**Transforming cat robot toy: kitten to ambulance**

**Who and why**
- For children from 2 years, bought online by parents as a gift. They want two toys in one, with no loose pieces to lose.
- The kitten changes into an ambulance and back, again and again.
- A toy that arrives broken or with dead cells comes back, so it must survive parcel handling and work on arrival.

**Play**
- Each paw can be moved by itself, in any order, without jamming.
- Both forms click into place, and less than 5 N at its end moves a paw.
- The ambulance rolls on tables and hard floors.
- Flashing lights and a siren start from one large button, and when the ambulance is pushed.
- The button works wherever it is pressed, with at most 10 N.
- The tail moves and stays where it is put.

**Size and mass**
- Within 175 x 110 x 140 mm in either form.
- At most 280 g with cells.

**Supply**
- 4.5 V from replaceable cells, with at least 90 minutes of sound from a set.
- The cells can be reached only with a tool, and no fastener can get lost while they are changed.
- Nothing drains the cells in transit.

**Strength and safety**
- A child leans on the head with 135 N.
- 2 N m at a paw's joint, from a child's push.
- A 90 N pull on anything that can be gripped.
- Drops from 850 mm onto a hard floor.
- EN 71-1 for the toy, EN 62115 for its electrics.
- Used indoors, with sticky hands and a damp cloth.

**Volume and cost**
- 100,000 a year.
- Shelf price about 25 USD; factory cost at most 6 USD, packed.
- Processes and suppliers are open.

## Design

## What the loads ask of a paw

Leaning puts 135 N on the toy, so 34 N on each of four supports, or 68 N if only two carry it. A push brings 2 N m about the paw joint's axis. A pull of 90 N at the foot, 50 mm below the joint, is harder: 90 x 0.05 = 4.5 N m, across the joint if it goes sideways and about its axis if it goes fore and aft. The first sizes the bearings, the second the stops.

## Where the ambulance's body comes from

| Option | Result |
|---|---|
| A vehicle shell that closes over the kitten | Taken off in kitten form, the shell is a loose piece to lose. Kept on, it hides the kitten or needs hinges of its own. |
| Motor-driven change | Four joints at 0.13 N m, a quarter turn in a second, need 0.82 W. That is 180 mA at 4.5 V before losses, plus motor and gears within 6 USD. |
| Each paw is a quarter of the body and turns 90° by hand | Four plain joints, no loose pieces. Chosen. |

Upright, the paws are legs. Turned up, their wheels reach the floor, their lamps face the ends and their lower bars become bonnet and boot. Left and right paws stay separate, because the child must be able to move each one.

## Making four quarters pass each other

The pivots stand at y ±28.5 and z 50. Each paw's upper corner is trimmed to a radius of 28 mm about its pivot. Two corners need 56 mm, and the pivots are 57 mm apart, so front and rear paws turn in any order. The bars are hollowed to a radius of 29.2 mm to pass the muzzle.

As an ambulance the toy is 2 x (28.5 + 50) = 157 mm long. The wheels set the width at 97 mm. The kitten is about 124 mm high.

## A joint that clicks but doesn't carry a child

- **Bearing:** a hollow 13 mm journal on the paw runs 12.5 mm deep in a side carrier, with 0.2 mm of play. The sideways pull loads its ends with about 4,500 / 12.5 = 360 N.
- **Sway:** that play lets a foot move up to 0.2 x 50 / 12.5 = 0.8 mm to either side. Neighbouring bars are 1.1 mm apart and can touch, so their ends are rounded by 1.3 mm to lead past each other.
- **Stop:** a lug on the paw meets the ends of a groove in the carrier. At its mean radius of 11.35 mm, 4.5 N m gives 396 N. Over 5.3 x 3.5 mm that is about 21 MPa. Stopping the paw at the hub would send this through the small dogs.
- **Click:** an acetal leaf, 1.6 x 7 mm and held 30 mm apart, drops into notches of a nylon hub. At 11.5 N/mm and 1.2 mm of bending it presses with 14 N. A tongue moulded on the ABS carrier would save a piece, but ABS creeps under a lasting preload.

| Axis | Needed | Given |
|---|---|---|
| Paw, by hand | under 5 N at its end | 14 N x tan(35° of ramp + 11° of friction) x 9 mm = 0.13 N m, or 2.6 N at 50 mm |
| Paw, on its wheel | 68 N x 22 mm = 1.5 N m | pressed onto the stop; the click carries nothing |
| Tail | stays put | thin pegs squeezed by 0.4 mm |
| Wheel | rolls freely | 6.2 mm greased stub axle, 0.25 mm of play |

## A face that is the button

The muzzle is the largest target for a small finger. A short guide would cock when a corner is pressed, so its plunger runs in two bearings that span 37.5 mm. The stroke is 1.8 mm. The switch closes at 1.2 mm and bottoms at 2.5 mm, so the muzzle's own stop takes a hard push. Spring and switch add up to about 3 N in the middle.

## Cells, sound and leads

Three AAA cells side by side need 31.5 mm, but only 18 mm is left between the board and the chassis' back wall, and at most 18 + 13 = 31 mm once the pivots stand 70 mm apart, as the finger gap below demands. Stacked, the upper ones would run into the paws' hubs. Three LR41 cells fit in one cradle. At 30 mAh and 12 mA they give 2.5 hours on paper. That is the price of a compact head, and it is still open: 90 minutes take 1.5 x 12 = 18 mAh, and if the cells don't give that at 12 mA, the cradle must take larger ones.

A screwed door covers them, and a washer keeps its screw in place. A sunk slide switch cuts the supply, and the toy ships with it off. A vibration switch starts the siren when the ambulance is pushed.

Bought parts are the cells, the 23 mm speaker, three switches, two LEDs, plugs with their sockets, 23 screws, a nut and a washer. The sound chip, with its transistors and resistors, isn't in the model yet. Eight leads end in three different keyed plugs, and none crosses a joint.

## Pieces and moulds

At 100,000 a year, moulding is the clear choice for the plastic. PP would be cheaper than ABS, but it shrinks about three times as much, which the 0.1 to 0.2 mm fits can't absorb.

Symmetry holds the tooling cost down. A rear paw is the opposite front paw turned half round, so shells, covers and lamps need two hands instead of four. One carrier serves both sides, and one lens mould serves both colours.

| Pieces | Material | Process and what it asks |
|---|---|---|
| Head, chassis, muzzle, carriers, door, LED holder | ABS | injection moulding; 0.6° of draft, 3° where mould halves meet; one slide for the plunger's bearings |
| Paw shells, covers, lamps, wheels | ABS | injection moulding; bosses and bearings along the pull; a slide for the lamp openings in each shell |
| Ears, tail | TPE | injection moulding, parted in the middle plane |
| Lenses | PC | injection moulding, 1.2 mm wall |
| Hubs | PA6 | injection moulding, gated at the lip |
| Click springs | acetal | injection moulding, gated at one end |
| Cell contacts | phosphor bronze, nickel plated | stamping |
| Button spring | stainless steel | coiling |
| Board | FR4 | etched, parts soldered on |

## What sticks out of the head

The ears are soft, so a fall on them does little harm. Their tongue passes through the roof, where two tabs of the LED holder lock it. The same holder backs the lenses, carries the LEDs and keeps the board down.

## Building and opening it

1. Contacts, nut, speaker, cells and door go into the chassis.
2. Each paw is built with its lamp and wheel, then hung in a carrier by its hub.
3. Spring and muzzle go in. The carriers drop into the deck and trap the muzzle, then are screwed to each other.
4. Board, plugs and tail follow.
5. The head, with ears, lenses and LEDs, is lowered on and held by two screws from below.

For service, those two screws free the head, and a loop in the LED leads lets it lift. The cells are reached with the rear paws turned up.

## Check against the brief

| Target | Verdict |
|---|---|
| Paws move separately, in any order | To be tested: front and rear corners pass with 1 mm, but left and right bars can touch and rely on their rounded ends |
| Clicks into both forms, under 5 N to move a paw | Met by calculation when new and with the tail raised: a notch every 90°, 2.6 N at the paw's end; what a lowered tail adds at a rear paw has to be worked out, and wear over many changes tested |
| Rolls on tables and hard floors | Met unloaded: 1.8 mm under the chin, less the joints' play; too little for carpet, and to be tested with a child leaning on it |
| Lights and siren from button and pushing | Met at the button's switch, which closes at 1.2 mm of the 1.8 mm stroke; from pushing to be tested, as a smooth floor may rattle the vibration switch too little. It can't tell the forms apart, so a shaken kitten also wails |
| Button at most 10 N anywhere | To be tested; about 8 N estimated at a corner |
| Tail stays put | To be tested; a rear paw that comes up lifts a lowered tail |
| 175 x 110 x 140 mm | Met: 157 x 97 mm as ambulance, 124 mm high as kitten; 170 mm long with the pivots moved |
| 280 g | 215 to 250 g by estimate as drawn; not shown for the deeper head and stronger ribs, whose mass must be added; to be weighed |
| 4.5 V, 90 minutes of sound | Voltage met, 3 x 1.5 V; time to be tested: 2.5 hours on paper, but cells this small give less than their rating at 12 mA |
| Tool for the cells, captive screw, off in transit | Met: screwed door, washer on its screw, supply switched off |
| 135 N lean; 2 N m at a paw's joint | To be tested |
| 90 N pull | Missed by estimate: about 21 MPa on a paw's stop lug, but near 70 MPa in the carriers' ribs, and ABS yields at about 40 MPa; the strips beside the muzzle hold only about 50 N, if a nail can grip them; ears, tail, wheels, muzzle and the roots of the paws' journals have yet to be calculated; to be tested once ribs and strips are stronger |
| 850 mm drop | To be tested, as is parcel handling, for which a pack has still to be designed |
| Sticky hands, damp cloth | To be tested; the sound holes face down, but water can still get in |
| EN 71-1, EN 62115 | Missed on nipped fingers: the slot between front and rear paws closes from 8 mm to as little as 1 mm; all else to be tested once it is widened |
| 6 USD | Not costed; hand drive and shared moulds serve it, but pieces, assembly and pack must be priced before release |

The weak spots:

- **Finger gap:** the 8 mm slot between front and rear paws narrows to about 4.5 mm as one turns, and to 1 mm if both do. It can nip a finger, so EN 71-1 counts as missed. The pivots must move to 28 + 28 + 14 = 70 mm apart, which keeps 12 mm open with 2 mm to spare for play and moulding, but needs a deeper head. How chassis, carriers and muzzle follow that head has to be worked out. The ambulance then grows to 2 x (35 + 50) = 170 mm, which the length limit allows.
- **Carriers:** with a paw turned up and pulled by 90 N, the edges of the ribs are estimated near 70 MPa. They may whiten or crack. More or deeper ribs must bring this well below ABS's yield; whether they fit beside the hubs and click springs has to be worked out.
- **Head beside the muzzle:** each narrow strip is pegged into the deck, but holds only about 50 N by estimate. It relies on being too flush to grip. A fingernail may still find its edge beside the moving muzzle, so rib, peg and the deck around it must become 2.5 times as strong, for 2.5 x 50 = 125 N on paper. Their room beside the carrier's bearing is still to be checked.

## Nipped fingers and cracked ribs: not yet drawn out of the toy

The model that follows still has its pivots 57 mm apart, and the carriers and muzzle strips described above. All three changes hold up its release: the first spares fingers, the other two keep broken plastic out of a small child's hands.

design.py (build123d, millimetres) builds the pieces and their assembly, and ends with product, the parts list, where each made piece names the folder of its shop programs. Its other words: bodies: what moves as one, the first standing still; joins: how the copies of a body hold; joints: a tree, each at 0 in the pose drawn; holds_by: the pair that keeps a setting, or hand, or load; lifted: off the floor for this move; flexible: thin and springy; stops: copies that meet at the end of a range; followers: pushed along until they touch; springs: their two ends; cables: drawn only; order: each copy with the way it comes from, and how far; show: about six seconds of the product at work; set: formed after fitting; bends: pressed aside as the other moves; carries: the load of its use; yearly: how many are made in a year; spec: the ratings, loads, sizes and flows of such a product; turn: leaves its place by turning. Part 1 of 2:

FILE: design.py
"""Transforming toy: a kitten whose four paws turn a quarter round and become the body of an ambulance."""
import functools
import math

from build123d import *


# ---------------------------------------------------------------- all mouldings
DRAFT = 0.6
SHUT_OFF = 3  # lean of the edges along which the halves of a mould meet
WALL = 1.6
RIB = 1.2
GAP = 0.15  # between mouldings that lie in each other
SMALL_SCREW, SMALL_LENGTH, SMALL_PILOT, SMALL_CLEAR, SMALL_BOSS = 2.2, 8, 1.75, 2.5, 4.6
LARGE_SCREW, LARGE_LENGTH, LARGE_PILOT, LARGE_CLEAR, LARGE_BOSS = 2.9, 12, 2.3, 3.2, 6
WHEEL_SCREW, WHEEL_LENGTH, WHEEL_PILOT, FLANGE_D, FLANGE_T = 2.6, 8, 2.05, 8, 0.6  # washer-head screw
SCREW_FLOOR = 2  # under the head of a large screw

# ---------------------------------------------------------------- axes
PIVOT_Y, PIVOT_Z, PAW_SWING = 28.5, 50, 90  # paw pivots, so far apart that front and rear paws swing clear of each other
AXLE_Y, AXLE_Z = 17.8, 28
TAIL_Y, TAIL_Z, TAIL_SWING = 34, 45.5, 90  # the tail's pivot
BUTTON_Z, STROKE = 43, 1.8  # the muzzle is the sound button
CORNERS = [(1, -1), (-1, 1), (-1, -1), (1, 1)]  # side and end of each paw; the first two are hand A
PAWS = ["front left", "rear right", "front right", "rear left"]

# ---------------------------------------------------------------- head
HEAD_X, HEAD_Y, RIM_Z, CROWN_Z = 32.9, 41, 32, 96
HEAD_WALL, HEAD_EDGE = 1.8, 10
BROW_Z, DOME_FULLNESS = 61.5, 0.72
CHEEK_Z, CHEEK_RADIUS = 65, 90
WINDOW_GAP, JOWL_RADIUS = 0.4, 5
JOWL_RIB_X, JOWL_RIB_Y, JOWL_RIB_HIGH = (25.7, 27.2), -37, 44  # a rib behind each jowl, just clear of the carrier's bearing
JOWL_APRON, JOWL_LIP, JOWL_PLAY, JOWL_LEAD = 0.8, 0.9, 0.1, 6  # the rib ends in a tapered peg, which stands in an eye of the deck
BOSS_Z = 80  # where the head's bosses meet the chassis' towers
HOLDER_Z, HOLDER_T, HOLDER_RIM = 86, 2, 7.5  # top, floor and stiffening rim of the LED holder
HOLDER_SCREW = (21, 10.5)

# ---------------------------------------------------------------- muzzle
MUZZLE_X, CHIN_Z, MUZZLE_TOP, MUZZLE_CORNER = 24.4, 24.1, 58.1, 10
NOSE_Y, NOSE_WIDE_RADIUS, NOSE_HIGH_RADIUS, MUZZLE_EDGE = -47.8, 160, 44, 6.5
CHIN_BACK, MUZZLE_BACK, MUZZLE_STEP = -31.3, -39.4, (39.5, 44)  # its stepped rim, 0.8 and more clear at the end of the stroke
STOP_X, STOP_Z, STOP_T = 27, 34.5, 2.2  # two tabs behind the carriers' catches keep it in
PLUNGER_D, PLUNGER_END_D, PLUNGER_ARM, PLUNGER_TIP, PLUNGER_PLAY = 13, 8.6, 1.1, -0.8, 0.25
BUSH_D, BUSH_Y, GUIDE_Y, GUIDE_T = 17, -38.5, -3.6, 2.6  # the plunger's two bearings
SPRING_D, SPRING_WIRE, SPRING_COILS, SPRING_FREE = 10.6, 0.6, 5, 17
SPRING_FRONT, SPRING_BACK = -15.2, -3.2  # its two seats

# ---------------------------------------------------------------- ears
EAR_Y, EAR_T, EAR_EDGE, EAR_TIP_RADIUS = 1, 6, 2.7, 3.6
EAR_INNER = [(-4.6, 92), (8.6, 113.2), (32.7, 124.3)]  # arcs of one ear's two edges, meeting at its tip
EAR_OUTER = [(32.9, 106), (27.2, 86)]
EAR_DISH, EAR_DISH_DEPTH, EAR_DISH_RADIUS = [(10, 91), (28, 120)], 1.5, 20
EAR_GAP = 0.6
STRIP_X, STRIP_Y, STRIP_TOP, STRIP_SEAT = 22, 4.2, 96.5, 93.8
TONGUE_X, TONGUE_T, TONGUE_END = 13, 4, 81
LOCK_X, LOCK_WIDE, LOCK_SLIDE = 6.5, 6, 5.6  # the holder's two tabs through the ears' tongue
DOT_RADIUS, DOT_HIGH = 1.2, 0.4
DOTS = [(29, 121), (25.5, 120), (21.5, 119), (28, 118), (18.5, 117), (25, 116), (31, 115.5), (15.5, 115), (12.5, 113.5), (21.5, 114), (28, 113.5),
        (18, 112.5), (24.5, 112.5), (14.5, 111.5), (10, 111), (30.5, 111), (21.5, 110.5), (27, 110), (7.5, 108.5), (13, 108.5), (16.5, 109),
        (24, 108.5), (30.5, 107.5), (20.5, 107.5), (27, 106.5), (5.5, 106), (10, 106), (13.5, 105.5), (17.5, 105.5), (24, 104.5), (30.5, 104),
        (7.5, 103), (11.5, 103), (16, 102.5), (20.5, 103.5), (27.5, 103), (3, 102), (5.5, 100.5), (19, 100.5), (24.5, 101.5), (30, 100.5),
        (22, 99.5), (16.5, 99), (26, 98.5), (29, 96.5), (31.5, 119), (23, 117.5), (32, 113), (4.5, 104), (4, 98)]
TUFTS = [((4.5, 95.5), (14.4, 101.6), 2), ((8, 95.6), (15.6, 98), 1)]  # root, point and half width

# ---------------------------------------------------------------- light bar, behind the ears
LENS_X, LENS_Y, LENS_LONG, LENS_WIDE, LENS_TOP = 9, 15, 15, 10, 98.5
LENS_WALL, LENS_CORNER, LENS_FRAME = 1.2, 3.2, 1.5

# ---------------------------------------------------------------- tail
TAIL_T, TAIL_WIDE, TAIL_ROOT_D, TAIL_TIP_D = 6, 6, 14, 9
TAIL_RISE, TAIL_BEND, TAIL_UPRIGHT_Y, TAIL_CURL_Z, TAIL_CURL = 45, 6, 44.6, 68, 12
TAIL_PEG_D, TAIL_PEG_X, KEEPER_X = 6.4, 8.6, 4.8  # thick pegs that run free in their keepers and take a pull
TAIL_PIN_D, TAIL_PIN_X, BRAKE_X, TAIL_SQUEEZE = 3.6, 11.6, 9, 0.4  # their thin ends, squeezed for friction
TAIL_SLOT_X, SADDLE_Y, SADDLE_T = 3.4, 29, 2

# ---------------------------------------------------------------- paws
PAW_IN, PAW_OUT, SEAM_X, MIDDLE_GAP = 33.4, 45.5, 26, 1.1
PAW_FRONT, SILL_Y, PAW_TOP, PAW_BOTTOM = -43.7, -4, 65.9, 1.8
PAW_EDGE, PAW_TOP_EDGE, PAW_TOE, RIM_EDGE = 11, 4.8, 15, 0.8
CORNER_SWEEP = PIVOT_Y - 0.5  # radius of the upper corner about the pivot
BAR_TOP, BAR_FILLET, BAR_END_EDGE = 22.5, 7, 1.3
SCOOP_RADIUS = 29.2  # hollow in the bar that passes the muzzle
BUMPER_X, BUMPER_Y, BUMPER_EDGE = 43.5, -23.5, 3.5
WELL_RADIUS, WELL_MOUTH, WELL_FLOOR = 17.8, 13, 37.9
WELL_FLOOR_T = 2.2
PAW_SCREW, BAR_SCREW = (-11, 58.3), (-14, 12)
COVER_WALL = 2  # the cover's inner face and the bar's top bear the toy
PAW_BOSS_X, BAR_BOSS_X, WELL_D, WELL_T = 36.9, 26.5, 4.8, 1.3  # bosses' ends and the screws' wells
SOCKET_D, SOCKET_DEEP, BOSS_RIBS, BOSS_RIB = 9.2, 3, 6, 1  # the cover's socket round the shell's pivot boss, and that boss's ribs
SLEEVE_BORE = SOCKET_D + 0.8  # the shell's sleeve round that socket, in line with the journal's wall
LAMP_AT, LAMP_WIDE, LAMP_DEEP, LAMP_EDGE = (34.4, -30.8, 1.3), 14, 10.4, 1.9
LAMP_TILT, LAMP_FLANGE = 30, 1.2  # the lamp goes in aslant, with its indicator
LAMP_WEBS, LAMP_SHELF_Z = (-34.6, -24.3), 10.4  # webs of the cover that back the lamp's flange and its indicator
PIP_AT, PIP_FACES, PIP_D, PIP_HIGH = (38.2, -40.7, 9.3), (0.35, -0.79, -0.5), 4.2, 0.75

# ---------------------------------------------------------------- wheels
WHEEL_D, WHEEL_BACK, WHEEL_WIDE, TYRE_EDGE = 34, 38.5, 10.1, 3.6
DISH_RADIUS, DISH_Z, DISH_TURN, CAP_D, CAP_Z = 5.2, 4.7, 138, 8, 7.9
SPOKES, SPOKE_ANGLE, SPOKE_ROOT, SPOKE_END, SPOKE_Z, SPOKE_EDGE = 5, -19, 2.4, 7, 6.8, 0.5
WHEEL_WALL = 2.3
AXLE_D, AXLE_PLAY, END_PLAY = 6.2, 0.25, 0.15  # the wheel's greased stub axle
BEARING_D, BEARING_FROM, BEARING_X = 10.4, 36.7, 40.4

# ---------------------------------------------------------------- paw joints
LIP_X, DRUM_X, TUBE_X, CARRIER_X, CARRIER_T, PAW_FLOAT = 12.3, 13.5, 20.8, 27.5, 1.8, 0.1  # faces of hub and carrier, from the middle
LIP_D, DRUM_D, JOURNAL_D, JOURNAL_BORE, JOURNAL_PLAY, COLLAR_D = 20.4, 18, 13, 9.4, 0.2, 16.6  # the journal is greased
DOG_WIDE, DOG_LONG = 3, 2.5  # two dogs of the hub in the journal's end
LUG_RADIUS, LUG_ANGLE, LUG_HIGH, PAD_REACH, PAD_CORNER = 14, 40, 3.6, 16.2, 4  # the paw's stop lug and the pad that it runs in
PAD_CORES = [(7.8, 5.6, 2), (13, -12.8, 3.6)]  # inward and up from the pivot, and size
NOTCH_DEPTH, NOTCH_RAMP = 0.6, 35
CLICK_ANGLE, CLICK_AT, CLICK_LONG, CLICK_SPAN, CLICK_T, CLICK_WIDE = 30, 9.4, 33, 30, 1.6, 7
CLICK_NOSE, CLICK_PRELOAD, CLICK_BEVEL = 1.3, 0.6, 1.4
CARRIER_Y, CARRIER_TOP, CARRIER_CORNER, CARRIER_RIB, CARRIER_RIB_Z = 34.5, 75.5, 14, 1.5, (PIVOT_Z, 62)
TIE_Y, TIE_Z, TIE_D = 18.5, 70.5, 8.4  # two posts by which the carriers are screwed to each other
TONGUES, TONGUE_WIDE, CARRIER_DROP = (16, 27), 7, 1.7  # the carrier's tongues drop into slots of the deck

# ---------------------------------------------------------------- chassis and electrics
TUB_X, TUB_FRONT, TUB_BACK, TUB_Z, TUB_CORNER, TUB_EDGE = 27.3, -28.5, 30.5, 25.5, 5, 3
TOWER_X, TOWER_D, TOWER_BORE = 19.4, 9.6, 7
BULKHEAD_X, BULKHEAD_TOP, GUIDE_X, GUIDE_TOP = 11.8, 53, 12.9, 50
SPEAKER_Y, SPEAKER_D, SPEAKER_Z, SOUND_HOLE, SOUND_PITCH = -15.2, 23, 28, 2.7, 4.3
BOARD_FOOT, BOARD_WIDE, BOARD_HIGH, BOARD_T, BOARD_GRIP = 29.6, 22, 36, 1.6, 1.3  # it stands in two grooves
SWITCH_WIDE, SWITCH_HIGH, STEM_D, STEM_OUT, SWITCH_TRAVEL = 7, 7, 3, 3, 2.5
POWER_BODY, POWER_AT, KNOB, KNOB_LONG, POWER_TRAVEL = (8.6, 4.4, 4.6), -15.4, 2, 4, 2  # slide switch SK12D07, up from the board's middle
POWER_WELL = (12, 5.8, 2.7)  # its knob lies sunk in the underside
SENSOR_AT, SENSOR_D, SENSOR_LONG = (-6.8, 2.6), 4.6, 11  # the motion switch's leads, from the board's middle
# Sockets along the board's upper edge: place, poles, pitch, and the housing's width, depth and height; JST PH and Molex PicoBlade
SOCKETS = {"supply": (6.8, 2, 2, (5.9, 7.6, 4.8)), "sound": (0.4, 2, 1.25, (4.25, 5.5, 3.5)), "light": (-6.4, 4, 1.25, (6.75, 5.5, 3.5))}
PLUG_OUT, PLUG_GRIP = 1.5, 0.02  # the plugs hold by friction
CELL_D, CELL_T, CELLS = 7.9, 3.6, 3  # IEC LR41 (AG3) at its largest; the contacts also reach cells of 3.3
CELL_Y, CELL_Z, CELL_PLAY, CRADLE_X = 19, 32, 0.2, 4.9
NAIL_WIDE, NAIL_REACH = 6.4, 7.2  # a notch beside the cells for a fingernail
DOOR_FROM, DOOR_TO, DOOR_FRONT, DOOR_BACK, DOOR_SCREW_X, DOOR_TONGUE, DOOR_HOOK = -13.6, 20, 12, 27.2, 15.2, 6, 2.2
NUT_FLATS, NUT_T, NUT_Z, DOOR_SCREW_LENGTH = 4, 1.6, 31.3, 6  # ISO 4032 M2 and ISO 7045 M2
KEEP_WASHER_D, KEEP_WASHER_T = 4, 0.5  # keeps the screw in the door
CONTACT_T, CONTACT_WIDE, CONTACT_HIGH, TAB_WIDE, TAB_LONG, TAB_HOLE, FOLD_RADIUS = 0.3, 10, 17, 3.2, 6, 1.5, 0.6
LEAF_ROOT, LEAF_WIDE, LEAF_LONG, LEAF_TIP, LEAF_SLIT, LEAF_RADIUS = 1.6, 5, 10.5, 4.6, 0.7, 0.6
LEAF_UP, LEAF_DOWN, LEAF_FREE, TIP_RECESS = 9, 50, 8, 1.7  # the leaf's ramp starts inside the pocket's wall

# ---------------------------------------------------------------- sizes that follow
DECK_TOP = RIM_Z + WALL
FLOOR_TOP = TUB_Z + WALL
JOWL_FOOT, EYE_WALL = DECK_TOP + JOWL_PLAY, JOWL_LIP + JOWL_PLAY
BOARD_FACE = PLUNGER_TIP + STEM_OUT + SWITCH_HIGH
BOARD_Z, BOARD_TOP = BOARD_FOOT + BOARD_HIGH / 2, BOARD_FOOT + BOARD_HIGH
KNOB_Y = BOARD_FACE - POWER_BODY[2] / 2
DOOR_SEAT_Z = FLOOR_TOP + 0.3
CONTACT_Z = FLOOR_TOP + 0.1
POCKET_TOP = CONTACT_Z + CONTACT_HIGH
POCKET_Y = CELL_D / 2 + CELL_PLAY
AXLE_X = BEARING_FROM - END_PLAY
PAD_X, THRUST_X = PAW_IN - PAW_FLOAT, TUBE_X - PAW_FLOAT
LUG_MIDDLE = (COLLAR_D / 2 + 0.4 + LUG_RADIUS) / 2
X, Y, Z = Vector(1, 0, 0), Vector(0, 1, 0), Vector(0, 0, 1)
FOOT = (Align.CENTER, Align.CENTER, Align.MIN)


def tan(degrees):
    return math.tan(math.radians(degrees))


def polar(radius, degrees):
    return Vector(radius * math.cos(math.radians(degrees)), radius * math.sin(math.radians(degrees)))


LEAF_HEIGHT = (CONTACT_T + LEAF_RADIUS) * 2 - polar(2 * LEAF_RADIUS + CONTACT_T, LEAF_UP).X + polar(LEAF_LONG, LEAF_UP).Y
POCKET_X = CELLS * CELL_T / 2 + LEAF_HEIGHT
TAIL_STOP = (HEAD_Y - TAIL_Y) * tan(TAIL_RISE) + TAIL_WIDE / 2 / polar(1, TAIL_RISE).X  # slot's ends from the pivot


# ================================================================ features
def at_x(x):
    return Plane.YZ.offset(x)


def at_y(y):
    """Lengths from this plane run toward the face."""
    return Plane.XZ.offset(-y)


def at_z(z):
    return Plane.XY.offset(z)


def oblong(plane, u0, u1, v0, v1, radius=0):
    with BuildSketch(plane) as outline:
        with Locations(((u0 + u1) / 2, (v0 + v1) / 2)):
            Rectangle(abs(u1 - u0), abs(v1 - v0))
        if radius:
            fillet(outline.vertices(), radius)
    return outline.sketch


def drafted(outline, length, angle=DRAFT, mode=Mode.ADD):
    """Extrudes an outline with sides that lean in."""
    first = outline.faces()[0]
    way = first.normal_at() * math.copysign(1, length)
    with BuildPart() as prism:
        extrude(outline, length)
        draft([f for f in prism.faces() if abs(f.normal_at().dot(way)) < 0.5], Plane(first.center(), z_dir=way), angle)
    add(prism.part, mode=mode)


def peg(at, way, d, length, angle=DRAFT, mode=Mode.ADD):
    """A round boss that is d across at its start and narrows along way."""
    with Locations(Plane(at, z_dir=way)):
        if angle:
            Cone(d / 2, d / 2 - length * tan(angle), length, align=FOOT, mode=mode)
        else:
            Cylinder(d / 2, length, align=FOOT, mode=mode)


def bore(at, way, d, length, angle=DRAFT):
    peg(at, way, d, length, angle, Mode.SUBTRACT)


def lead_in(at, way, d, size=0.3):
    """A chamfer at the mouth of a bore."""
    bore(at, way, d + 2 * size, 2 * size, 45)


def pilot(at, way, d, depth):
    """The cored hole of a thread-forming screw."""
    mouth = d + depth * tan(DRAFT)
    bore(at, way, mouth, depth)
    lead_in(at, way, mouth, 0.25)


def sector(plane, inner, outer, start, end):
    """A piece of a ring, between two angles."""
    with BuildSketch(plane) as outline:
        Circle(outer)
        Circle(inner, mode=Mode.SUBTRACT)
        Polygon((0, 0), *[polar(3 * outer, start + (end - start) * k / 2) for k in range(3)], align=None, mode=Mode.INTERSECT)
    return outline.sketch


def hexagon(plane, flats):
    with BuildSketch(plane) as outline:
        RegularPolygon(flats / 2, 6, major_radius=False)
    return outline.sketch


def head_plan(z, grow=0):
    return oblong(at_z(z), -HEAD_X - grow, HEAD_X + grow, -HEAD_Y - grow, HEAD_Y + grow, HEAD_EDGE + grow)


def jowl_plan(side, z, grow=0):
    """The peg under a jowl, or what lies round it; its front follows the head's corner."""
    inset = JOWL_APRON + GAP + EYE_WALL - grow
    with BuildSketch(at_z(z)) as outline:
        with Locations((side * sum(JOWL_RIB_X) / 2, JOWL_RIB_Y + grow)):
            Rectangle(JOWL_RIB_X[1] - JOWL_RIB_X[0] + 2 * grow, HEAD_EDGE, align=(Align.CENTER, Align.MAX))
        RectangleRounded(2 * (HEAD_X - inset), 2 * (HEAD_Y - inset), HEAD_EDGE - inset, mode=Mode.INTERSECT)
    return outline.sketch


def eye_plan(side, z, grow=0):
    """The deck's eye round that peg, or its rebate in the jowl."""
    inset = JOWL_APRON + GAP - grow
    with BuildSketch(at_z(z)) as outline:
        with Locations((side * HEAD_X, JOWL_RIB_Y + EYE_WALL + grow)):
            Rectangle(2 * (HEAD_X - JOWL_RIB_X[0] + EYE_WALL + grow), HEAD_EDGE, align=(Align.CENTER, Align.MAX))
        RectangleRounded(2 * (HEAD_X - inset), 2 * (HEAD_Y - inset), HEAD_EDGE - inset, mode=Mode.INTERSECT)
        fillet(outline.vertices().sort_by(Axis.Y)[0], EYE_WALL + grow)
    return outline.sketch


def pad_sides(z, grow=0):
    """How far the inner and the outer side of a paw's bearing pad lie from the middle."""
    lean = (PIVOT_Z - z) * tan(SHUT_OFF) + grow
    return PIVOT_Y - PAD_REACH - lean, PIVOT_Y + COLLAR_D / 2 + lean


def pad_outline(x, end, grow=0, foot=DECK_TOP):
    """The pad, or its opening in the head, which rests on the pad's top."""
    top = PIVOT_Z + COLLAR_D / 2 + grow / 3
    corners = [(end * pad_sides(z, grow)[k], z) for k, z in ((0, foot), (0, top), (1, top), (1, foot))]
    with BuildSketch(at_x(x)) as outline:
        Polygon(*corners[::-end], align=None)
        fillet(outline.vertices().sort_by_distance(corners[1])[0], PAD_CORNER)
        fillet(outline.vertices().sort_by_distance(corners[2])[0], COLLAR_D / 2)
    return outline.sketch


# ================================================================ head
@functools.cache
def head_skin(inset=0):
    """The dome, or the room that lies inset within it."""
    low, top, lean = RIM_Z - max(inset, 0), CROWN_Z - inset, tan(DRAFT)
    with BuildPart() as skin:
        with BuildSketch(Plane.YZ):
            with BuildLine():
                foot, brow, corner = [(HEAD_Y - inset - lean * (z - RIM_Z), z) for z in (low, BROW_Z, top)]
                Polyline((0, low), foot, brow)
                Bezier(brow, corner, (0, top), weights=[1, DOME_FULLNESS, 1])
                mirror(about=Plane.YZ)
            make_face()
        extrude(amount=HEAD_Y, both=True)
        with BuildSketch(Plane.XZ):
            with BuildLine():
                flank = Line(*[(HEAD_X - inset - lean * (z - RIM_Z), z) for z in (low - 1, CHEEK_Z)])
                cheek = JernArc(flank @ 1, flank % 1, CHEEK_RADIUS - inset, 24)
                Line(cheek @ 1, (0, (cheek @ 1).Y))
                Line((0, low - 1), flank @ 0)
                mirror(about=Plane.YZ)
            make_face()
        extrude(amount=2 * HEAD_Y, both=True, mode=Mode.INTERSECT)
        flanks = [f for f in skin.faces() if abs(f.normal_at().X) > 0.8]
        others = [e for f in skin.faces() if f not in flanks and f.center().Z > low + 1 for e in f.edges()]
        fillet([e for f in flanks for e in f.edges() if e in others], HEAD_EDGE - inset)
    return skin.part


@functools.cache
def head_openings():
    """The muzzle's window, the slots for the paw joints and the tail, and the light bar's two windows."""
    with BuildPart() as openings:
        with BuildSketch(at_y(-30)) as window:
            top, half = MUZZLE_TOP + WINDOW_GAP, MUZZLE_X + WINDOW_GAP
            with BuildLine():
                foot = half + (top - MUZZLE_CORNER - RIM_Z) * tan(SHUT_OFF)
                Polyline((0, top), (half - MUZZLE_CORNER * tan(SHUT_OFF), top), (foot, RIM_Z - 0.4), (half + 7, RIM_Z - 0.4), (half + 7, RIM_Z - 1), (0, RIM_Z - 1))
                mirror(about=Plane.YZ)
            make_face()
            fillet([v for v in window.vertices() if v.Y > top - 1 and abs(v.X) > 1], MUZZLE_CORNER)
            fillet([v for v in window.vertices() if abs(abs(v.X) - foot) < 0.01], JOWL_RADIUS)
        extrude(amount=HEAD_Y - 28)
        for side, end in CORNERS:
            extrude(pad_outline(side * (CARRIER_X - 1), end, GAP, RIM_Z - 1), 8, dir=side * X)
        drafted(oblong(at_z(TAIL_Z + TAIL_STOP), -TAIL_SLOT_X, TAIL_SLOT_X, TAIL_Y + 1, HEAD_Y + 1), RIM_Z - 1 - TAIL_Z - TAIL_STOP, -SHUT_OFF)
        for side in (1, -1):
            drafted(lens_outline(side * LENS_X, LENS_Y, HOLDER_Z, GAP + 0.3), CROWN_Z - HOLDER_Z, SHUT_OFF)
    return openings.part


def strip_pocket(grow=0):
    return oblong(at_z(STRIP_SEAT - grow), -STRIP_X - GAP - grow, STRIP_X + GAP + grow, EAR_Y - STRIP_Y - GAP - grow, EAR_Y + STRIP_Y + GAP + grow, grow)


def make_head():
    with BuildPart() as inside:
        # Floor of the ears' pocket, the socket of their tongue and the frame of the light bar
        drafted(strip_pocket(WALL), 6, -DRAFT)
        drafted(oblong(at_z(HOLDER_Z), -TONGUE_X - 1.5, TONGUE_X + 1.5, EAR_Y - TONGUE_T / 2 - 1.5, EAR_Y + TONGUE_T / 2 + 1.5, 1.2), 8, -DRAFT)
        reach, wide = LENS_X + LENS_LONG / 2 + LENS_FRAME, LENS_WIDE / 2 + LENS_FRAME
        drafted(oblong(at_z(HOLDER_Z + LENS_WALL + GAP), -reach, reach, LENS_Y - wide, LENS_Y + wide, LENS_CORNER + LENS_FRAME), 10, -DRAFT)
        for side in (1, -1):
            # Screw bosses, and the ribs that hold the tail's pegs down
            peg((side * TOWER_X, 0, BOSS_Z), Z, LARGE_BOSS, STRIP_SEAT - BOSS_Z - 1, -DRAFT)
            peg((side * HOLDER_SCREW[0], HOLDER_SCREW[1], HOLDER_Z), Z, SMALL_BOSS, 10, -DRAFT)
            for x, z in ((KEEPER_X, TAIL_Z), (BRAKE_X + 0.4, TAIL_Z + TAIL_PIN_D / 2 - TAIL_SQUEEZE)):
                drafted(oblong(at_z(z), side * x, side * (x + RIB), SADDLE_Y, HEAD_Y + 1), 44, -DRAFT)
        add(head_skin(HEAD_WALL / 2), mode=Mode.INTERSECT)
    with BuildPart() as jowls:
        # Each jowl is backed by a rib whose peg stands in the deck, so that it can't be prised out
        for side in (1, -1):
            drafted(oblong(at_z(JOWL_FOOT), side * JOWL_RIB_X[0], side * JOWL_RIB_X[1], JOWL_RIB_Y - WALL - 0.3, JOWL_RIB_Y), JOWL_RIB_HIGH, -DRAFT)
            drafted(jowl_plan(side, JOWL_FOOT), RIM_Z - JOWL_FOOT, JOWL_LEAD)
        add(head_skin(HEAD_WALL / 2), mode=Mode.INTERSECT)
    with BuildPart() as head:
        add(head_skin())
        add(head_skin(HEAD_WALL), mode=Mode.SUBTRACT)
        drafted(head_plan(RIM_Z, 0.5 - HEAD_WALL), 1.2, 30, Mode.SUBTRACT)  # lead-in for the deck
        add(inside.part)
        add(head_openings(), mode=Mode.SUBTRACT)
        for side in (1, -1):
            extrude(eye_plan(side, JOWL_FOOT, GAP), RIM_Z - JOWL_FOOT, mode=Mode.SUBTRACT)
        add(jowls.part)
        drafted(strip_pocket(), 5, -2, Mode.SUBTRACT)
        drafted(oblong(at_z(HOLDER_Z), -TONGUE_X - 0.2, TONGUE_X + 0.2, EAR_Y - TONGUE_T / 2 - 0.2, EAR_Y + TONGUE_T / 2 + 0.2), 9, mode=Mode.SUBTRACT)
        for side in (1, -1):
            pilot((side * TOWER_X, 0, BOSS_Z), Z, LARGE_PILOT, STRIP_SEAT - WALL - BOSS_Z)
            pilot((side * HOLDER_SCREW[0], HOLDER_SCREW[1], HOLDER_Z), Z, SMALL_PILOT, SMALL_LENGTH - HOLDER_T + 1)
        bore((-TAIL_PEG_X, TAIL_Y, TAIL_Z), X, TAIL_PEG_D + 0.4, 2 * TAIL_PEG_X, 0)
    return head.part


# ================================================================ muzzle
@functools.cache
def muzzle_skin(inset=0):
    with BuildPart() as skin:
        drafted(oblong(at_y(CHIN_BACK + 1), inset - MUZZLE_X, MUZZLE_X - inset, CHIN_Z + inset, MUZZLE_TOP - inset, MUZZLE_CORNER - inset), 22)
        with Locations((0, NOSE_Y + NOSE_WIDE_RADIUS, BUTTON_Z)):
            Torus(NOSE_WIDE_RADIUS - NOSE_HIGH_RADIUS, NOSE_HIGH_RADIUS - inset, mode=Mode.INTERSECT)
        front = [e for f in skin.faces().filter_by(GeomType.TORUS) for e in f.edges()]
        fillet([e for e in front if abs(e.center().X) > 1 or abs(e.center().Z - BUTTON_Z) > 1], MUZZLE_EDGE - inset)
    return skin.part


def behind_muzzle():
    """All that lies behind the muzzle's stepped rim."""
    with BuildSketch(Plane.YZ) as outline:
        Polygon((CHIN_BACK, -50), (50, -50), (50, 150), (MUZZLE_BACK, 150), (MUZZLE_BACK, MUZZLE_STEP[1]), (CHIN_BACK, MUZZLE_STEP[0]), align=None)
    with BuildPart() as space:
        extrude(outline.sketch, 100, both=True)
    return space.part


def make_muzzle():
    with BuildPart() as ribs:
        # The plunger's arms run out to the walls as ribs, which land on the bush at the end of the stroke
        add(muzzle_skin(WALL / 2))
        split(bisect_by=at_y(BUSH_Y - STROKE))
    with BuildPart() as plunger:
        # A cross-shaped plunger that runs in two bearings, with a step for the spring
        add(ribs.part)
        for d, end in ((PLUNGER_END_D, PLUNGER_TIP), (PLUNGER_D, SPRING_FRONT)):
            peg((0, end, BUTTON_Z), -Y, d - 1, 0.5, -45)
            peg((0, end - 0.5, BUTTON_Z), -Y, d, end - BUSH_Y + STROKE, -DRAFT)
        with BuildSketch(at_y(PLUNGER_TIP), mode=Mode.PRIVATE) as cross:
            with Locations((0, BUTTON_Z)):
                Rectangle(2 * MUZZLE_X, PLUNGER_ARM)
                Rectangle(PLUNGER_ARM, 2 * MUZZLE_X)
        drafted(cross.sketch, PLUNGER_TIP - NOSE_Y, -DRAFT, Mode.INTERSECT)
    with BuildPart() as muzzle:
        add(muzzle_skin())
        add(muzzle_skin(WALL), mode=Mode.SUBTRACT)
        add(behind_muzzle(), mode=Mode.SUBTRACT)
        for side in (1, -1):
            drafted(oblong(at_y(CHIN_BACK), side * (MUZZLE_X - 1), side * STOP_X, STOP_Z, MUZZLE_STEP[0] - 0.2), STOP_T)
        add(plunger.part)
    return muzzle.part


# ================================================================ ears and light bar
def spindle(start, end, y, radius):
    """A body that is pointed at both ends, with its axis in a plane across the head."""
    a, b = Vector(start[0], y, start[1]), Vector(end[0], y, end[1])
    with BuildPart() as body:
        with BuildSketch(Plane(a, x_dir=b - a, z_dir=(b - a).cross(Y))):
            with BuildLine():
                belly = Bezier((0, 0), ((b - a).length / 2, -2 * radius), ((b - a).length, 0))
                Line(belly @ 1, belly @ 0)
            make_face()
        revolve(axis=Axis(a, b - a))
    return body.part


def make_ears():
    front = EAR_Y - EAR_T / 2
    with BuildPart() as dish:
        a, b = [Vector(x, front + EAR_DISH_DEPTH - EAR_DISH_RADIUS, z) for x, z in EAR_DISH]
        with BuildSketch(Plane((a + b) / 2, x_dir=b - a, z_dir=(b - a).cross(Y))):
            with BuildLine():
                half, rise = (b - a).length / 2 + 3, 1.4 * EAR_DISH_DEPTH
                belly = Bezier((-half, EAR_DISH_RADIUS - rise), (0, EAR_DISH_RADIUS + rise), (half, EAR_DISH_RADIUS - rise))
                Polyline(belly @ 1, (half, 0), (-half, 0), belly @ 0)
            make_face()
        revolve(axis=Axis(a, b - a))
    with BuildPart() as ear:
        with BuildSketch(at_y(EAR_Y)) as leaf:
            with BuildLine():
                inner = ThreePointArc(*EAR_INNER)
                outer = ThreePointArc(inner @ 1, *EAR_OUTER)
                Line(outer @ 1, inner @ 0)
            make_face()
            fillet(leaf.vertices().sort_by(Axis.Y)[-1], EAR_TIP_RADIUS)
        extrude(amount=EAR_T / 2, both=True)
        fillet([e for e in ear.edges() if e.geom_type == GeomType.CIRCLE], EAR_EDGE)
        add(dish.part, mode=Mode.SUBTRACT)
        face = ear.part
        spots = [min(face.find_intersection_points(Axis((x, 0, z), Y)), key=lambda hit: hit[0].Y) for x, z in DOTS]
        with Locations(*[Location(spot - normal * (DOT_RADIUS - DOT_HIGH)) for spot, normal in spots]):
            Sphere(DOT_RADIUS)
        for root, point, half in TUFTS:
            add(spindle(root, point, front + 0.4 + half / 2, half))
        # The lower edge follows the dome
        shoulder = (STRIP_X - 2.4, CROWN_Z - HEAD_EDGE)
        extrude(oblong(at_y(EAR_Y), -10, shoulder[0], 70, STRIP_TOP - 0.8), EAR_T, both=True, mode=Mode.SUBTRACT)
        extrude(oblong(at_y(EAR_Y), -10, HEAD_X, 70, CROWN_Z - 6), EAR_T, both=True, mode=Mode.SUBTRACT)
        for way in (Y, -Y):
            bore((shoulder[0], EAR_Y, shoulder[1]), way, 2 * HEAD_EDGE + EAR_GAP, EAR_T, -2)
        split(bisect_by=Plane.YZ)
    with BuildPart() as ears:
        add(ear.part)
        mirror(about=Plane.YZ)
        with BuildSketch(at_y(EAR_Y), mode=Mode.PRIVATE) as strip:
            with Locations((0, STRIP_SEAT)):
                Rectangle(2 * STRIP_X, STRIP_TOP - STRIP_SEAT + 0.2, align=(Align.CENTER, Align.MIN))
            fillet(strip.vertices().group_by(Axis.Y)[-1], 1.8)
        for way in (1, -1):
            drafted(strip.sketch, way * STRIP_Y, 2)
        # The tongue, with two slots for the holder's tabs
        extrude(oblong(at_y(EAR_Y), -TONGUE_X, TONGUE_X, TONGUE_END, STRIP_SEAT + 2, 1.5), TONGUE_T / 2, both=True)
        for side in (1, -1):
            slot = oblong(at_y(EAR_Y), side * LOCK_X - LOCK_WIDE / 2 - 0.2, side * LOCK_X + LOCK_WIDE / 2 + 0.2, HOLDER_Z - HOLDER_T, HOLDER_Z + 0.3, 0.3)
            extrude(slot, TONGUE_T, both=True, mode=Mode.SUBTRACT)
    return ears.part


def lens_outline(x, y, z, grow=0):
    long, wide = LENS_LONG / 2 + grow, LENS_WIDE / 2 + grow
    return oblong(at_z(z), x - long, x + long, y - wide, y + wide, LENS_CORNER + grow)


def lens_skin(inset=0):
    with BuildPart() as skin:
        drafted(lens_outline(0, 0, 0, -inset), LENS_TOP - HOLDER_Z - inset, 1)
        fillet(skin.edges().group_by(Axis.Z)[-1], 2.6 - inset)
    return skin.part


def make_lens():
    with BuildPart() as lens:
        add(lens_skin())
        extrude(lens_outline(0, 0, 0, 1.2), LENS_WALL)
        add(lens_skin(LENS_WALL), mode=Mode.SUBTRACT)
    return lens.part


def holder_outline(z, inset=0):
    front, back, ear = EAR_Y + TONGUE_T / 2 + 0.2, LENS_Y + LENS_WIDE / 2 - 0.5, HOLDER_SCREW[0] + 4
    with BuildSketch(at_z(z)) as outline:
        with BuildLine():
            Polyline((0, front), (TONGUE_X, front), (TONGUE_X + 3, HOLDER_SCREW[1] - 4), (ear, HOLDER_SCREW[1] - 4), (ear, HOLDER_SCREW[1] + 4), (LENS_X + 8, back), (0, back))
            mirror(about=Plane.YZ)
        make_face()
        fillet([v for v in outline.vertices() if abs(v.X) > 1], 2.5)
        if inset:
            offset(amount=-inset)
    return outline.sketch


def make_led_holder():
    """A tray that bears a child's weight on the lenses, carries the LEDs, locks the ears by two tabs and keeps the board down by a leg."""
    front = EAR_Y + TONGUE_T / 2 + 0.2
    with BuildPart() as holder:
        drafted(holder_outline(HOLDER_Z), -HOLDER_T - HOLDER_RIM)
        drafted(holder_outline(HOLDER_Z - HOLDER_T, WALL), -HOLDER_RIM, -DRAFT, Mode.SUBTRACT)
        for side in (1, -1):
            with BuildSketch(at_z(HOLDER_Z - HOLDER_T)) as tab:
                with Locations((side * LOCK_X, front + 1)):
                    Rectangle(LOCK_WIDE, LOCK_SLIDE + 0.9, align=(Align.CENTER, Align.MAX))
                chamfer(tab.vertices().group_by(Axis.Y)[0], 0.7)
            extrude(amount=HOLDER_T)
            bore((side * HOLDER_SCREW[0], HOLDER_SCREW[1], HOLDER_Z), -Z, SMALL_CLEAR, HOLDER_T, 0)
            bore((side * LENS_X, LENS_Y, HOLDER_Z), -Z, 3.1, HOLDER_T, 0)  # 3 mm LED
        drafted(oblong(at_z(HOLDER_Z - HOLDER_T), -0.9, 0.9, BOARD_FACE + 0.1, TIE_Y - TIE_D / 2 - 0.3), BOARD_TOP + 0.3 - HOLDER_Z + HOLDER_T)
    return holder.part


# ================================================================ tail
def make_tail():
    """About its pivot."""
    with BuildPart() as tail:
        with BuildSketch(Plane.YZ) as outline:
            with BuildLine(mode=Mode.PRIVATE) as spine:
                upright = TAIL_UPRIGHT_Y - TAIL_Y
                rise = FilletPolyline((0, 0), (upright, upright * tan(TAIL_RISE)), (upright, TAIL_CURL_Z - TAIL_Z), radius=TAIL_BEND)
                curl = JernArc(rise @ 1, (0, 1), TAIL_CURL, -65)
            make_face(spine.wire().offset_2d(TAIL_WIDE / 2).edges())
            Circle(TAIL_ROOT_D / 2)
            with Locations(curl @ 1):
                Circle(TAIL_TIP_D / 2)
            fillet([v for v in outline.vertices() if abs(Vector(v).length - TAIL_ROOT_D / 2) < 0.01 and v.X > 0 and 0.5 < v.Y], 0.6)
            fillet([v for v in outline.vertices() if abs((Vector(v) - curl @ 1).length - TAIL_TIP_D / 2) < 0.01 and v.X < (curl @ 1).X], 4)
        extrude(amount=TAIL_T / 2, both=True)
        fillet([e for f in tail.faces().filter_by(Axis.X) for e in f.edges()], 2.2)
        for way in (X, -X):
            peg((0, 0, 0), way, TAIL_PEG_D + 0.1, TAIL_PEG_X)
            peg(way * TAIL_PEG_X, way, TAIL_PIN_D, TAIL_PIN_X - TAIL_PEG_X, 0)
    return tail.part


# ================================================================ paws
def paw_outline(x, inset):
    with BuildSketch(at_x(x)) as outline:
        with Locations((PAW_FRONT + inset, PAW_BOTTOM + inset)):
            Rectangle(-PAW_FRONT - inset, PAW_TOP - PAW_BOTTOM - 2 * inset, align=Align.MIN)
        fillet(outline.vertices().group_by(Axis.X)[0].sort_by(Axis.Y)[0], PAW_TOE - inset)
    return outline.sketch


def bumper_outline(x, inset):
    return oblong(at_x(x), BUMPER_Y + inset, 0, inset, 9)


@functools.cache
def paw_side(inset=0):
    """The rounded side of a paw, from the seam outward."""
    with BuildPart() as side:
        drafted(paw_outline(SEAM_X - 2, inset), PAW_OUT - inset - SEAM_X + 2)
        outer = side.faces().sort_by(Axis.X)[-1].edges()
        fillet([e for e in outer if e.center().Y < SILL_Y and e.center().Z < PAW_TOP - 5], PAW_EDGE - inset)
        top = side.faces().sort_by(Axis.Z)[-1].edges()
        fillet([e for e in top if e.center().Y < SILL_Y and e.center().X > SEAM_X - 1], PAW_TOP_EDGE - inset)
    return side.part


@functools.cache
def paw_skin(inset=0):
    """The side with its bumper and wheel well."""
    with BuildPart() as bumper:
        drafted(bumper_outline(SEAM_X - 2, inset), BUMPER_X - inset - SEAM_X + 2)
        fillet([e for e in bumper.edges() if e.center().X > SEAM_X and e.center().Y < -1 and e.center().Z < 8], BUMPER_EDGE - inset)
    with BuildPart() as skin:
        add(paw_side(inset))
        add(bumper.part)
        with BuildSketch(at_x(WELL_FLOOR - (inset + WELL_FLOOR_T - WALL if inset else 0)), mode=Mode.PRIVATE) as well:
            with Locations((-AXLE_Y, AXLE_Z)):
                Circle(WELL_RADIUS + inset - 0.1)
                Rectangle(2 * AXLE_Y, 2 * (WELL_MOUTH + inset), align=(Align.MIN, Align.CENTER))
            fillet([v for v in well.vertices() if -AXLE_Y < v.X < 0 and abs(v.Y - AXLE_Z) > 1], 2)
        drafted(well.sketch, 12, -DRAFT, Mode.SUBTRACT)
    return skin.part


@functools.cache
def bar_skin(inset=0):
    """The lower bar, from the seam to the middle."""
    with BuildPart() as bumper:
        drafted(bumper_outline(SEAM_X + 2, inset), -SEAM_X - 2)
        fillet(bumper.edges().filter_by(lambda e: e.length > SEAM_X).group_by(Axis.Y)[0].sort_by(Axis.Z)[0], BUMPER_EDGE - inset)
    with BuildPart() as skin:
        drafted(paw_outline(SEAM_X + 2, inset), -SEAM_X - 2)
        add(bumper.part)
    return skin.part


@functools.cache
def paw_space(inset=0):
    """What the head and the other paws leave to a paw: an L, cut off at the sill and the middle."""
    thin = min(inset, WALL)  # the sill and the bar's end bear little
    with BuildPart() as space:
        drafted(oblong(at_x(PAW_OUT), -65, SILL_Y - thin, -15, 85), MIDDLE_GAP / 2 + thin - PAW_OUT, SHUT_OFF)
        extrude(space.faces().sort_by(Axis.X)[-1], 3)
        with BuildSketch(Plane.XZ) as opening:
            corner = (PAW_IN + inset, BAR_TOP - inset + (PAW_IN - SEAM_X) * tan(DRAFT))
            Polygon((0, BAR_TOP - inset - SEAM_X * tan(DRAFT)), corner, (corner[0], 90), (0, 90), align=None)
            fillet(opening.vertices().sort_by_distance(corner)[0], BAR_FILLET + inset)
        extrude(amount=70, mode=Mode.SUBTRACT)
        with BuildSketch(Plane((0, -PIVOT_Y, PIVOT_Z), x_dir=X, z_dir=-Y)) as scoop:
            corner = (MUZZLE_X + 0.6 + inset, SCOOP_RADIUS + inset)
            Polygon((0, 0), (corner[0], 0), corner, (0, corner[1] + corner[0] * tan(DRAFT)), align=None)
            fillet(scoop.vertices().sort_by_distance(corner)[0], MUZZLE_CORNER + 0.6 + inset)
        revolve(axis=Axis((0, -PIVOT_Y, PIVOT_Z), X), mode=Mode.SUBTRACT)
    return space.part


def beyond_seam(x=SEAM_X):
    with BuildPart() as space:
        extrude(oblong(at_x(x), -70, 10, -20, 90), 40)
    return space.part


LAMP_WAY = Vector(0, -polar(1, LAMP_TILT).Y, -polar(1, LAMP_TILT).X)  # outward


def lamp_plane(at, along=0):
    return Plane(Vector(at) + LAMP_WAY * along, x_dir=X, z_dir=-LAMP_WAY)


def lamp_column(grow=0, along=5, length=13):
    with BuildSketch(lamp_plane(LAMP_AT, along)) as outline:
        SlotOverall(LAMP_WIDE + 2 * (grow - along * tan(DRAFT)), LAMP_DEEP + 2 * (grow - along * tan(DRAFT)))
    with BuildPart() as column:
        drafted(outline.sketch, length, -DRAFT)
    return column.part


def pip_column(grow=0, along=3, length=9):
    with BuildPart() as column:
        peg(Vector(PIP_AT) + LAMP_WAY * along, -LAMP_WAY, PIP_D + 2 * (grow - along * tan(DRAFT)), length, -DRAFT)
    return column.part


def pivot_plane(x, end=-1, angle=0):
    """At a pivot of the left side, with its x toward the middle and raised by angle."""
    way = polar(1, angle)
    return Plane((x, end * PIVOT_Y, PIVOT_Z), x_dir=(0, -end * way.X, way.Y), z_dir=X)


@functools.cache
def make_paw_shell_a():
    """Front left and, turned half round, rear right."""
    with BuildPart() as ribs:
        # A sleeve and a star of ribs stand on the cover, and lead the pivot's load into the walls, the wheel's arch and the upper screw's boss
        reach = Vector(PAW_SCREW) - Vector(-PIVOT_Y, PIVOT_Z)
        seat = pivot_plane(PAW_IN + COVER_WALL, angle=math.degrees(math.atan2(reach.Y, reach.X)))
        peg(seat.origin, X, SLEEVE_BORE + 2 * BOSS_RIB, PAW_OUT - seat.origin.X, -DRAFT)
        bore(seat.origin, X, SLEEVE_BORE, PAW_OUT - seat.origin.X)
        with BuildSketch(seat, mode=Mode.PRIVATE) as star:
            with PolarLocations(0, BOSS_RIBS):
                Rectangle(reach.length, BOSS_RIB, align=(Align.MIN, Align.CENTER))
        drafted(star.sketch, PAW_OUT - seat.origin.X, -DRAFT)
        add(paw_skin(WALL / 2), mode=Mode.INTERSECT)
        # Room for the cover's socket and for the well of the upper screw
        bore(seat.origin, X, SLEEVE_BORE, SOCKET_DEEP + 0.3)
        bore((seat.origin.X, *PAW_SCREW), X, WELL_D + 2 * WELL_T + 0.6, PAW_BOSS_X + 0.3 - seat.origin.X)
    with BuildPart() as shell:
        add(paw_skin())
        add(paw_space(), mode=Mode.INTERSECT)
        add(beyond_seam(SEAM_X + 0.1), mode=Mode.INTERSECT)
        # The edges along the inner face, the sill and the wheel's arch are rounded
        rim = [e for e in shell.edges() if SEAM_X + 0.2 < e.center().X < PAW_IN + 0.1 and e.center().Z > BAR_TOP - 1 and (e.center().Y < PAW_FRONT + 4 or e.center().Z > PAW_TOP - 2)]
        sill = [e for e in shell.edges() if e.center().Y > SILL_Y - 1 and abs(e.center().Z - AXLE_Z) > WELL_MOUTH + 0.5 and (e.center().X > PAW_IN + 1 or e.center().Z < 1)]
        arch = [e for e in shell.edges() if all(v.X > WELL_FLOOR + 1 and math.hypot(v.Y + AXLE_Y, v.Z - AXLE_Z) < WELL_RADIUS + 1.3 for v in e.vertices())]
        fillet(rim + sill + arch, RIM_EDGE)
        add(paw_skin(WALL), mode=Mode.SUBTRACT)
        extrude(sector(pivot_plane(PAW_IN - 1), CORNER_SWEEP, CORNER_SWEEP + 3, 20, 45), 14, mode=Mode.SUBTRACT)
        add(lamp_column(0.1), mode=Mode.SUBTRACT)
        add(pip_column(0.1), mode=Mode.SUBTRACT)
        # Screw bosses and the wheel's bearing
        add(ribs.part)
        peg((PAW_IN + COVER_WALL, -PIVOT_Y, PIVOT_Z), X, LARGE_BOSS, PAW_OUT - 1 - PAW_IN - COVER_WALL, -DRAFT)
        pilot((PAW_IN + COVER_WALL, -PIVOT_Y, PIVOT_Z), X, LARGE_PILOT, LARGE_LENGTH - SCREW_FLOOR - COVER_WALL + 0.6)
        peg((PAW_BOSS_X, *PAW_SCREW), X, SMALL_BOSS, PAW_OUT - 1 - PAW_BOSS_X, -DRAFT)
        pilot((PAW_BOSS_X, *PAW_SCREW), X, SMALL_PILOT, SMALL_LENGTH - WELL_T + 0.6)
        peg((BAR_BOSS_X, *BAR_SCREW), X, SMALL_BOSS, WELL_FLOOR - 1 - BAR_BOSS_X, -DRAFT)
        pilot((BAR_BOSS_X, *BAR_SCREW), X, SMALL_PILOT, WELL_FLOOR - WELL_FLOOR_T - BAR_BOSS_X)
        peg((WELL_FLOOR, -AXLE_Y, AXLE_Z), X, BEARING_D, BEARING_X - WELL_FLOOR)
        bore((BEARING_X, -AXLE_Y, AXLE_Z), -X, AXLE_D + AXLE_PLAY, BEARING_X - BEARING_FROM)
        lead_in((BEARING_X, -AXLE_Y, AXLE_Z), -X, AXLE_D + AXLE_PLAY)
        bore((BEARING_FROM, -AXLE_Y, AXLE_Z), -X, FLANGE_D + 0.6, WELL_FLOOR_T, 0)
    return shell.part


def make_paw_shell_b():
    with BuildPart() as shell:
        add(mirror(make_paw_shell_a(), Plane.YZ, mode=Mode.PRIVATE))
    return shell.part

@functools.cache
def make_paw_cover_a():
    """The inner face, the sill and half of the lower bar; it lies inside the shell's rim."""
    with BuildPart() as inset:
        add(paw_space())
        add(paw_space(COVER_WALL), mode=Mode.SUBTRACT)
        add(paw_skin(WALL + GAP), mode=Mode.INTERSECT)
        add(beyond_seam(), mode=Mode.INTERSECT)
    with BuildPart() as hollow:
        add(bar_skin(WALL))
        add(paw_space(COVER_WALL), mode=Mode.INTERSECT)
    with BuildPart() as webs:
        # Two webs tie the bar to the inner face; their feet back the lamp, and a shelf backs its indicator
        reach = LAMP_AT[0] + 6
        for y in LAMP_WEBS:
            drafted(oblong(at_x(reach), y, y + RIB, PAW_BOTTOM, AXLE_Z), 1 - reach, -DRAFT)
        drafted(oblong(at_x(reach), PAW_FRONT, LAMP_WEBS[0] + RIB / 2, LAMP_SHELF_Z, LAMP_SHELF_Z + RIB), 1 - reach, -DRAFT)
        bore((PAW_IN + COVER_WALL - 0.6, -AXLE_Y, AXLE_Z), X, 2 * (WELL_RADIUS + WALL) + 1, 10, -DRAFT)
        add(paw_space(WALL / 2), mode=Mode.INTERSECT)
        add(beyond_seam() - paw_side(WALL + LAMP_FLANGE), mode=Mode.SUBTRACT)
        add(bar_skin(WALL / 2) + beyond_seam(), mode=Mode.INTERSECT)
    with BuildPart() as cover:
        add(bar_skin())
        add(paw_space(), mode=Mode.INTERSECT)
        add(beyond_seam(), mode=Mode.SUBTRACT)
        # The bar's end is rounded all round, so that it leads past its partner; the shell's rounded edges run on along the bar
        along = cover.edges().filter_by(lambda e: e.length > SEAM_X - 1 and abs((e % 0.5).X) > 0.9)
        fillet([along.sort_by_distance(at)[0] for at in ((SEAM_X, PAW_FRONT, BAR_TOP), (SEAM_X, SILL_Y, 0))], RIM_EDGE)
        fillet(cover.faces().sort_by(Axis.X)[0].edges(), BAR_END_EDGE)
        add(hollow.part, mode=Mode.SUBTRACT)
        extrude(oblong(at_x(SEAM_X - 0.4), BAR_SCREW[0] - 2.2, BAR_SCREW[0] + 2.2, -1, WALL + 0.2), 1, mode=Mode.SUBTRACT)  # clears the shell's gate
        add(inset.part)
        add(webs.part)
        # Sunk screws, and room for the head of the wheel's screw
        for (y, z), start, end in ((PAW_SCREW, PAW_IN, PAW_BOSS_X), (BAR_SCREW, MIDDLE_GAP / 2, BAR_BOSS_X)):
            peg((end, y, z), -X, WELL_D + 2 * WELL_T, end - start - 1, -DRAFT)
            bore((end - WELL_T, y, z), -X, WELL_D, end - WELL_T - start, -DRAFT)
            bore((end, y, z), -X, SMALL_CLEAR, WELL_T, 0)
        bore((PAW_IN + 1, -AXLE_Y, AXLE_Z), X, AXLE_D, COVER_WALL, 0)
        # The hollow journal, with two notches for the hub's dogs, and the socket for the shell's boss
        root, length = Vector(PAW_IN, -PIVOT_Y, PIVOT_Z), PAW_IN - TUBE_X
        peg(root, -X, JOURNAL_D, length)
        chamfer(cover.faces().filter_by(Axis.X).sort_by_distance(root - X * length)[0].edges(), 0.4)
        peg(root, -X, JOURNAL_D + 1, 0.7, 45)
        bore(root - X * length, X, JOURNAL_BORE, length)
        lead_in(root - X * length, X, JOURNAL_BORE)
        drafted(oblong(pivot_plane(TUBE_X, angle=CLICK_ANGLE), -JOURNAL_D, JOURNAL_D, -DOG_WIDE / 2, DOG_WIDE / 2), DOG_LONG + 0.2, SHUT_OFF, Mode.SUBTRACT)
        peg(root + X * COVER_WALL, X, SOCKET_D, SOCKET_DEEP)
        bore(root + X * (COVER_WALL + SOCKET_DEEP), -X, LARGE_BOSS + 0.2, SOCKET_DEEP)
        lead_in(root + X * (COVER_WALL + SOCKET_DEEP), -X, LARGE_BOSS + 0.2)
        bore(root, X, LARGE_CLEAR, COVER_WALL, 0)
        # The stop lug takes a child's force straight to the carrier, past journal and hub
        drafted(sector(pivot_plane(PAW_IN), COLLAR_D / 2 + 0.4, LUG_RADIUS, -LUG_ANGLE / 2, LUG_ANGLE / 2), -LUG_HIGH)
        bore(root + X * COVER_WALL + Y * LUG_MIDDLE, -X, 2, LUG_HIGH)
    return cover.part


def make_paw_cover_b():
    with BuildPart() as cover:
        add(mirror(make_paw_cover_a(), Plane.YZ, mode=Mode.PRIVATE))
    return cover.part


def flange_column():
    """The outline of the lamp's flange, along the way that the lamp goes in."""
    with BuildPart() as column:
        with BuildSketch(lamp_plane(LAMP_AT, 2), mode=Mode.PRIVATE) as flange:
            SlotOverall(LAMP_WIDE + 0.8, LAMP_DEEP + 0.8)
            seen = lamp_plane(LAMP_AT).to_local_coords(Vector(PIP_AT))
            with Locations((seen.X - 0.6, seen.Y + 2.5)):
                SlotOverall(PIP_D + 7, PIP_D + 2, rotation=103)
        drafted(flange.sketch, 20, -SHUT_OFF)
    return column.part


@functools.cache
def make_lamp_a():
    """Lamp and indicator on one flange, which lies against the inside of the paw's toe."""
    with BuildPart() as lens:
        add(lamp_column())
        split(bisect_by=at_z(LAMP_AT[2]))
        fillet(lens.faces().sort_by(Axis.Z)[0].edges(), LAMP_EDGE)
        add(paw_side(WALL + 0.2), mode=Mode.SUBTRACT)
    with BuildPart() as pip:
        add(pip_column(0, 2, 7))
        with Locations(Vector(PIP_AT) - Vector(PIP_FACES).normalized() * (PIP_D + 0.5 - PIP_HIGH)):
            Sphere(PIP_D + 0.5, mode=Mode.INTERSECT)
        add(paw_side(WALL + LAMP_FLANGE / 2), mode=Mode.SUBTRACT)
    with BuildPart() as hollow:
        add(lamp_column(-WALL))
        split(bisect_by=at_z(LAMP_AT[2] + WALL))
    with BuildPart() as lamp:
        # The flange
        add(paw_side(WALL))
        add(paw_side(WALL + LAMP_FLANGE), mode=Mode.SUBTRACT)
        add(flange_column(), mode=Mode.INTERSECT)
        extrude(oblong(at_x(SEAM_X), -50, BUMPER_Y + 2, 0, PIP_AT[2] + 6), LAMP_AT[0] + LAMP_WIDE / 2 + 0.5 - SEAM_X, mode=Mode.INTERSECT)
        extrude(oblong(at_x(LAMP_AT[0] + 4), LAMP_AT[1] - 3, 0, 0, PIP_AT[2] + 6), LAMP_WIDE, mode=Mode.SUBTRACT)  # passes the wheel well
        add(lens.part)
        add(pip.part)
        add(hollow.part, mode=Mode.SUBTRACT)
    return lamp.part


def make_lamp_b():
    with BuildPart() as lamp:
        add(mirror(make_lamp_a(), Plane.YZ, mode=Mode.PRIVATE))
    return lamp.part


# ================================================================ wheels
def wheel_skin(inset=0):
    """The tyre and its dish, along z from the wheel's back."""
    rim = WHEEL_D / 2 - inset
    with BuildPart() as skin:
        with BuildSketch(Plane.XZ):
            with BuildLine():
                tread = Line((rim, 0), (rim - (WHEEL_WIDE - TYRE_EDGE) * tan(DRAFT), WHEEL_WIDE - TYRE_EDGE))
                tyre = JernArc(tread @ 1, tread % 1, TYRE_EDGE - inset, DISH_TURN)
                slope = PolarLine(tyre @ 1, (DISH_Z - inset - (tyre @ 1).Y) / (tyre % 1).Y, direction=tyre % 1)
                Polyline(slope @ 1, (0, DISH_Z - inset), (0, 0), tread @ 0)
            make_face()
        revolve(axis=Axis.Z)
    return skin.part


def make_wheel():
    shoulder, end_of_axle = BEARING_X + END_PLAY - WHEEL_BACK, AXLE_X - WHEEL_BACK
    with BuildPart() as spoke:
        end = WHEEL_D / 2 - TYRE_EDGE - 1
        with BuildSketch(at_z(DISH_Z - 0.5), mode=Mode.PRIVATE) as wedge:
            Polygon((3, -SPOKE_ROOT / 2), (end + 1, -SPOKE_END / 2), (end + 1, SPOKE_END / 2), (3, SPOKE_ROOT / 2), align=None)
        drafted(wedge.sketch, 6, 3)
        with BuildSketch(Plane.XZ):
            Polygon((0, 0), (end, 0), (end, WHEEL_WIDE - 0.6), (DISH_RADIUS, SPOKE_Z), (0, SPOKE_Z), align=None)
        revolve(axis=Axis.Z, mode=Mode.INTERSECT)
        fillet([e for e in spoke.edges() if min(v.Z for v in e.vertices()) > SPOKE_Z - 0.1 and abs((e % 0.5).X) > 0.7], SPOKE_EDGE)
    with BuildPart() as cap:
        peg((0, 0, DISH_Z - 0.5), Z, CAP_D + 0.2, CAP_Z - DISH_Z + 0.5, 2)
        fillet(cap.edges().sort_by(Axis.Z)[-1], 0.7)
    with BuildPart() as wheel:
        add(wheel_skin())
        with PolarLocations(0, SPOKES):
            add(spoke.part)
        add(cap.part)
        add(wheel_skin(WHEEL_WALL), mode=Mode.SUBTRACT)
        # The stub axle; a washer-head screw seats on its end, which sets the end play
        peg((0, 0, shoulder), Z, CAP_D + 1, DISH_Z - WHEEL_WALL / 2 - shoulder, -DRAFT)
        peg((0, 0, shoulder), -Z, AXLE_D, shoulder - end_of_axle)
        chamfer(wheel.edges().sort_by(Axis.Z)[0], 0.3)
        pilot((0, 0, end_of_axle), Z, WHEEL_PILOT, WHEEL_LENGTH + 0.6)
    return wheel.part
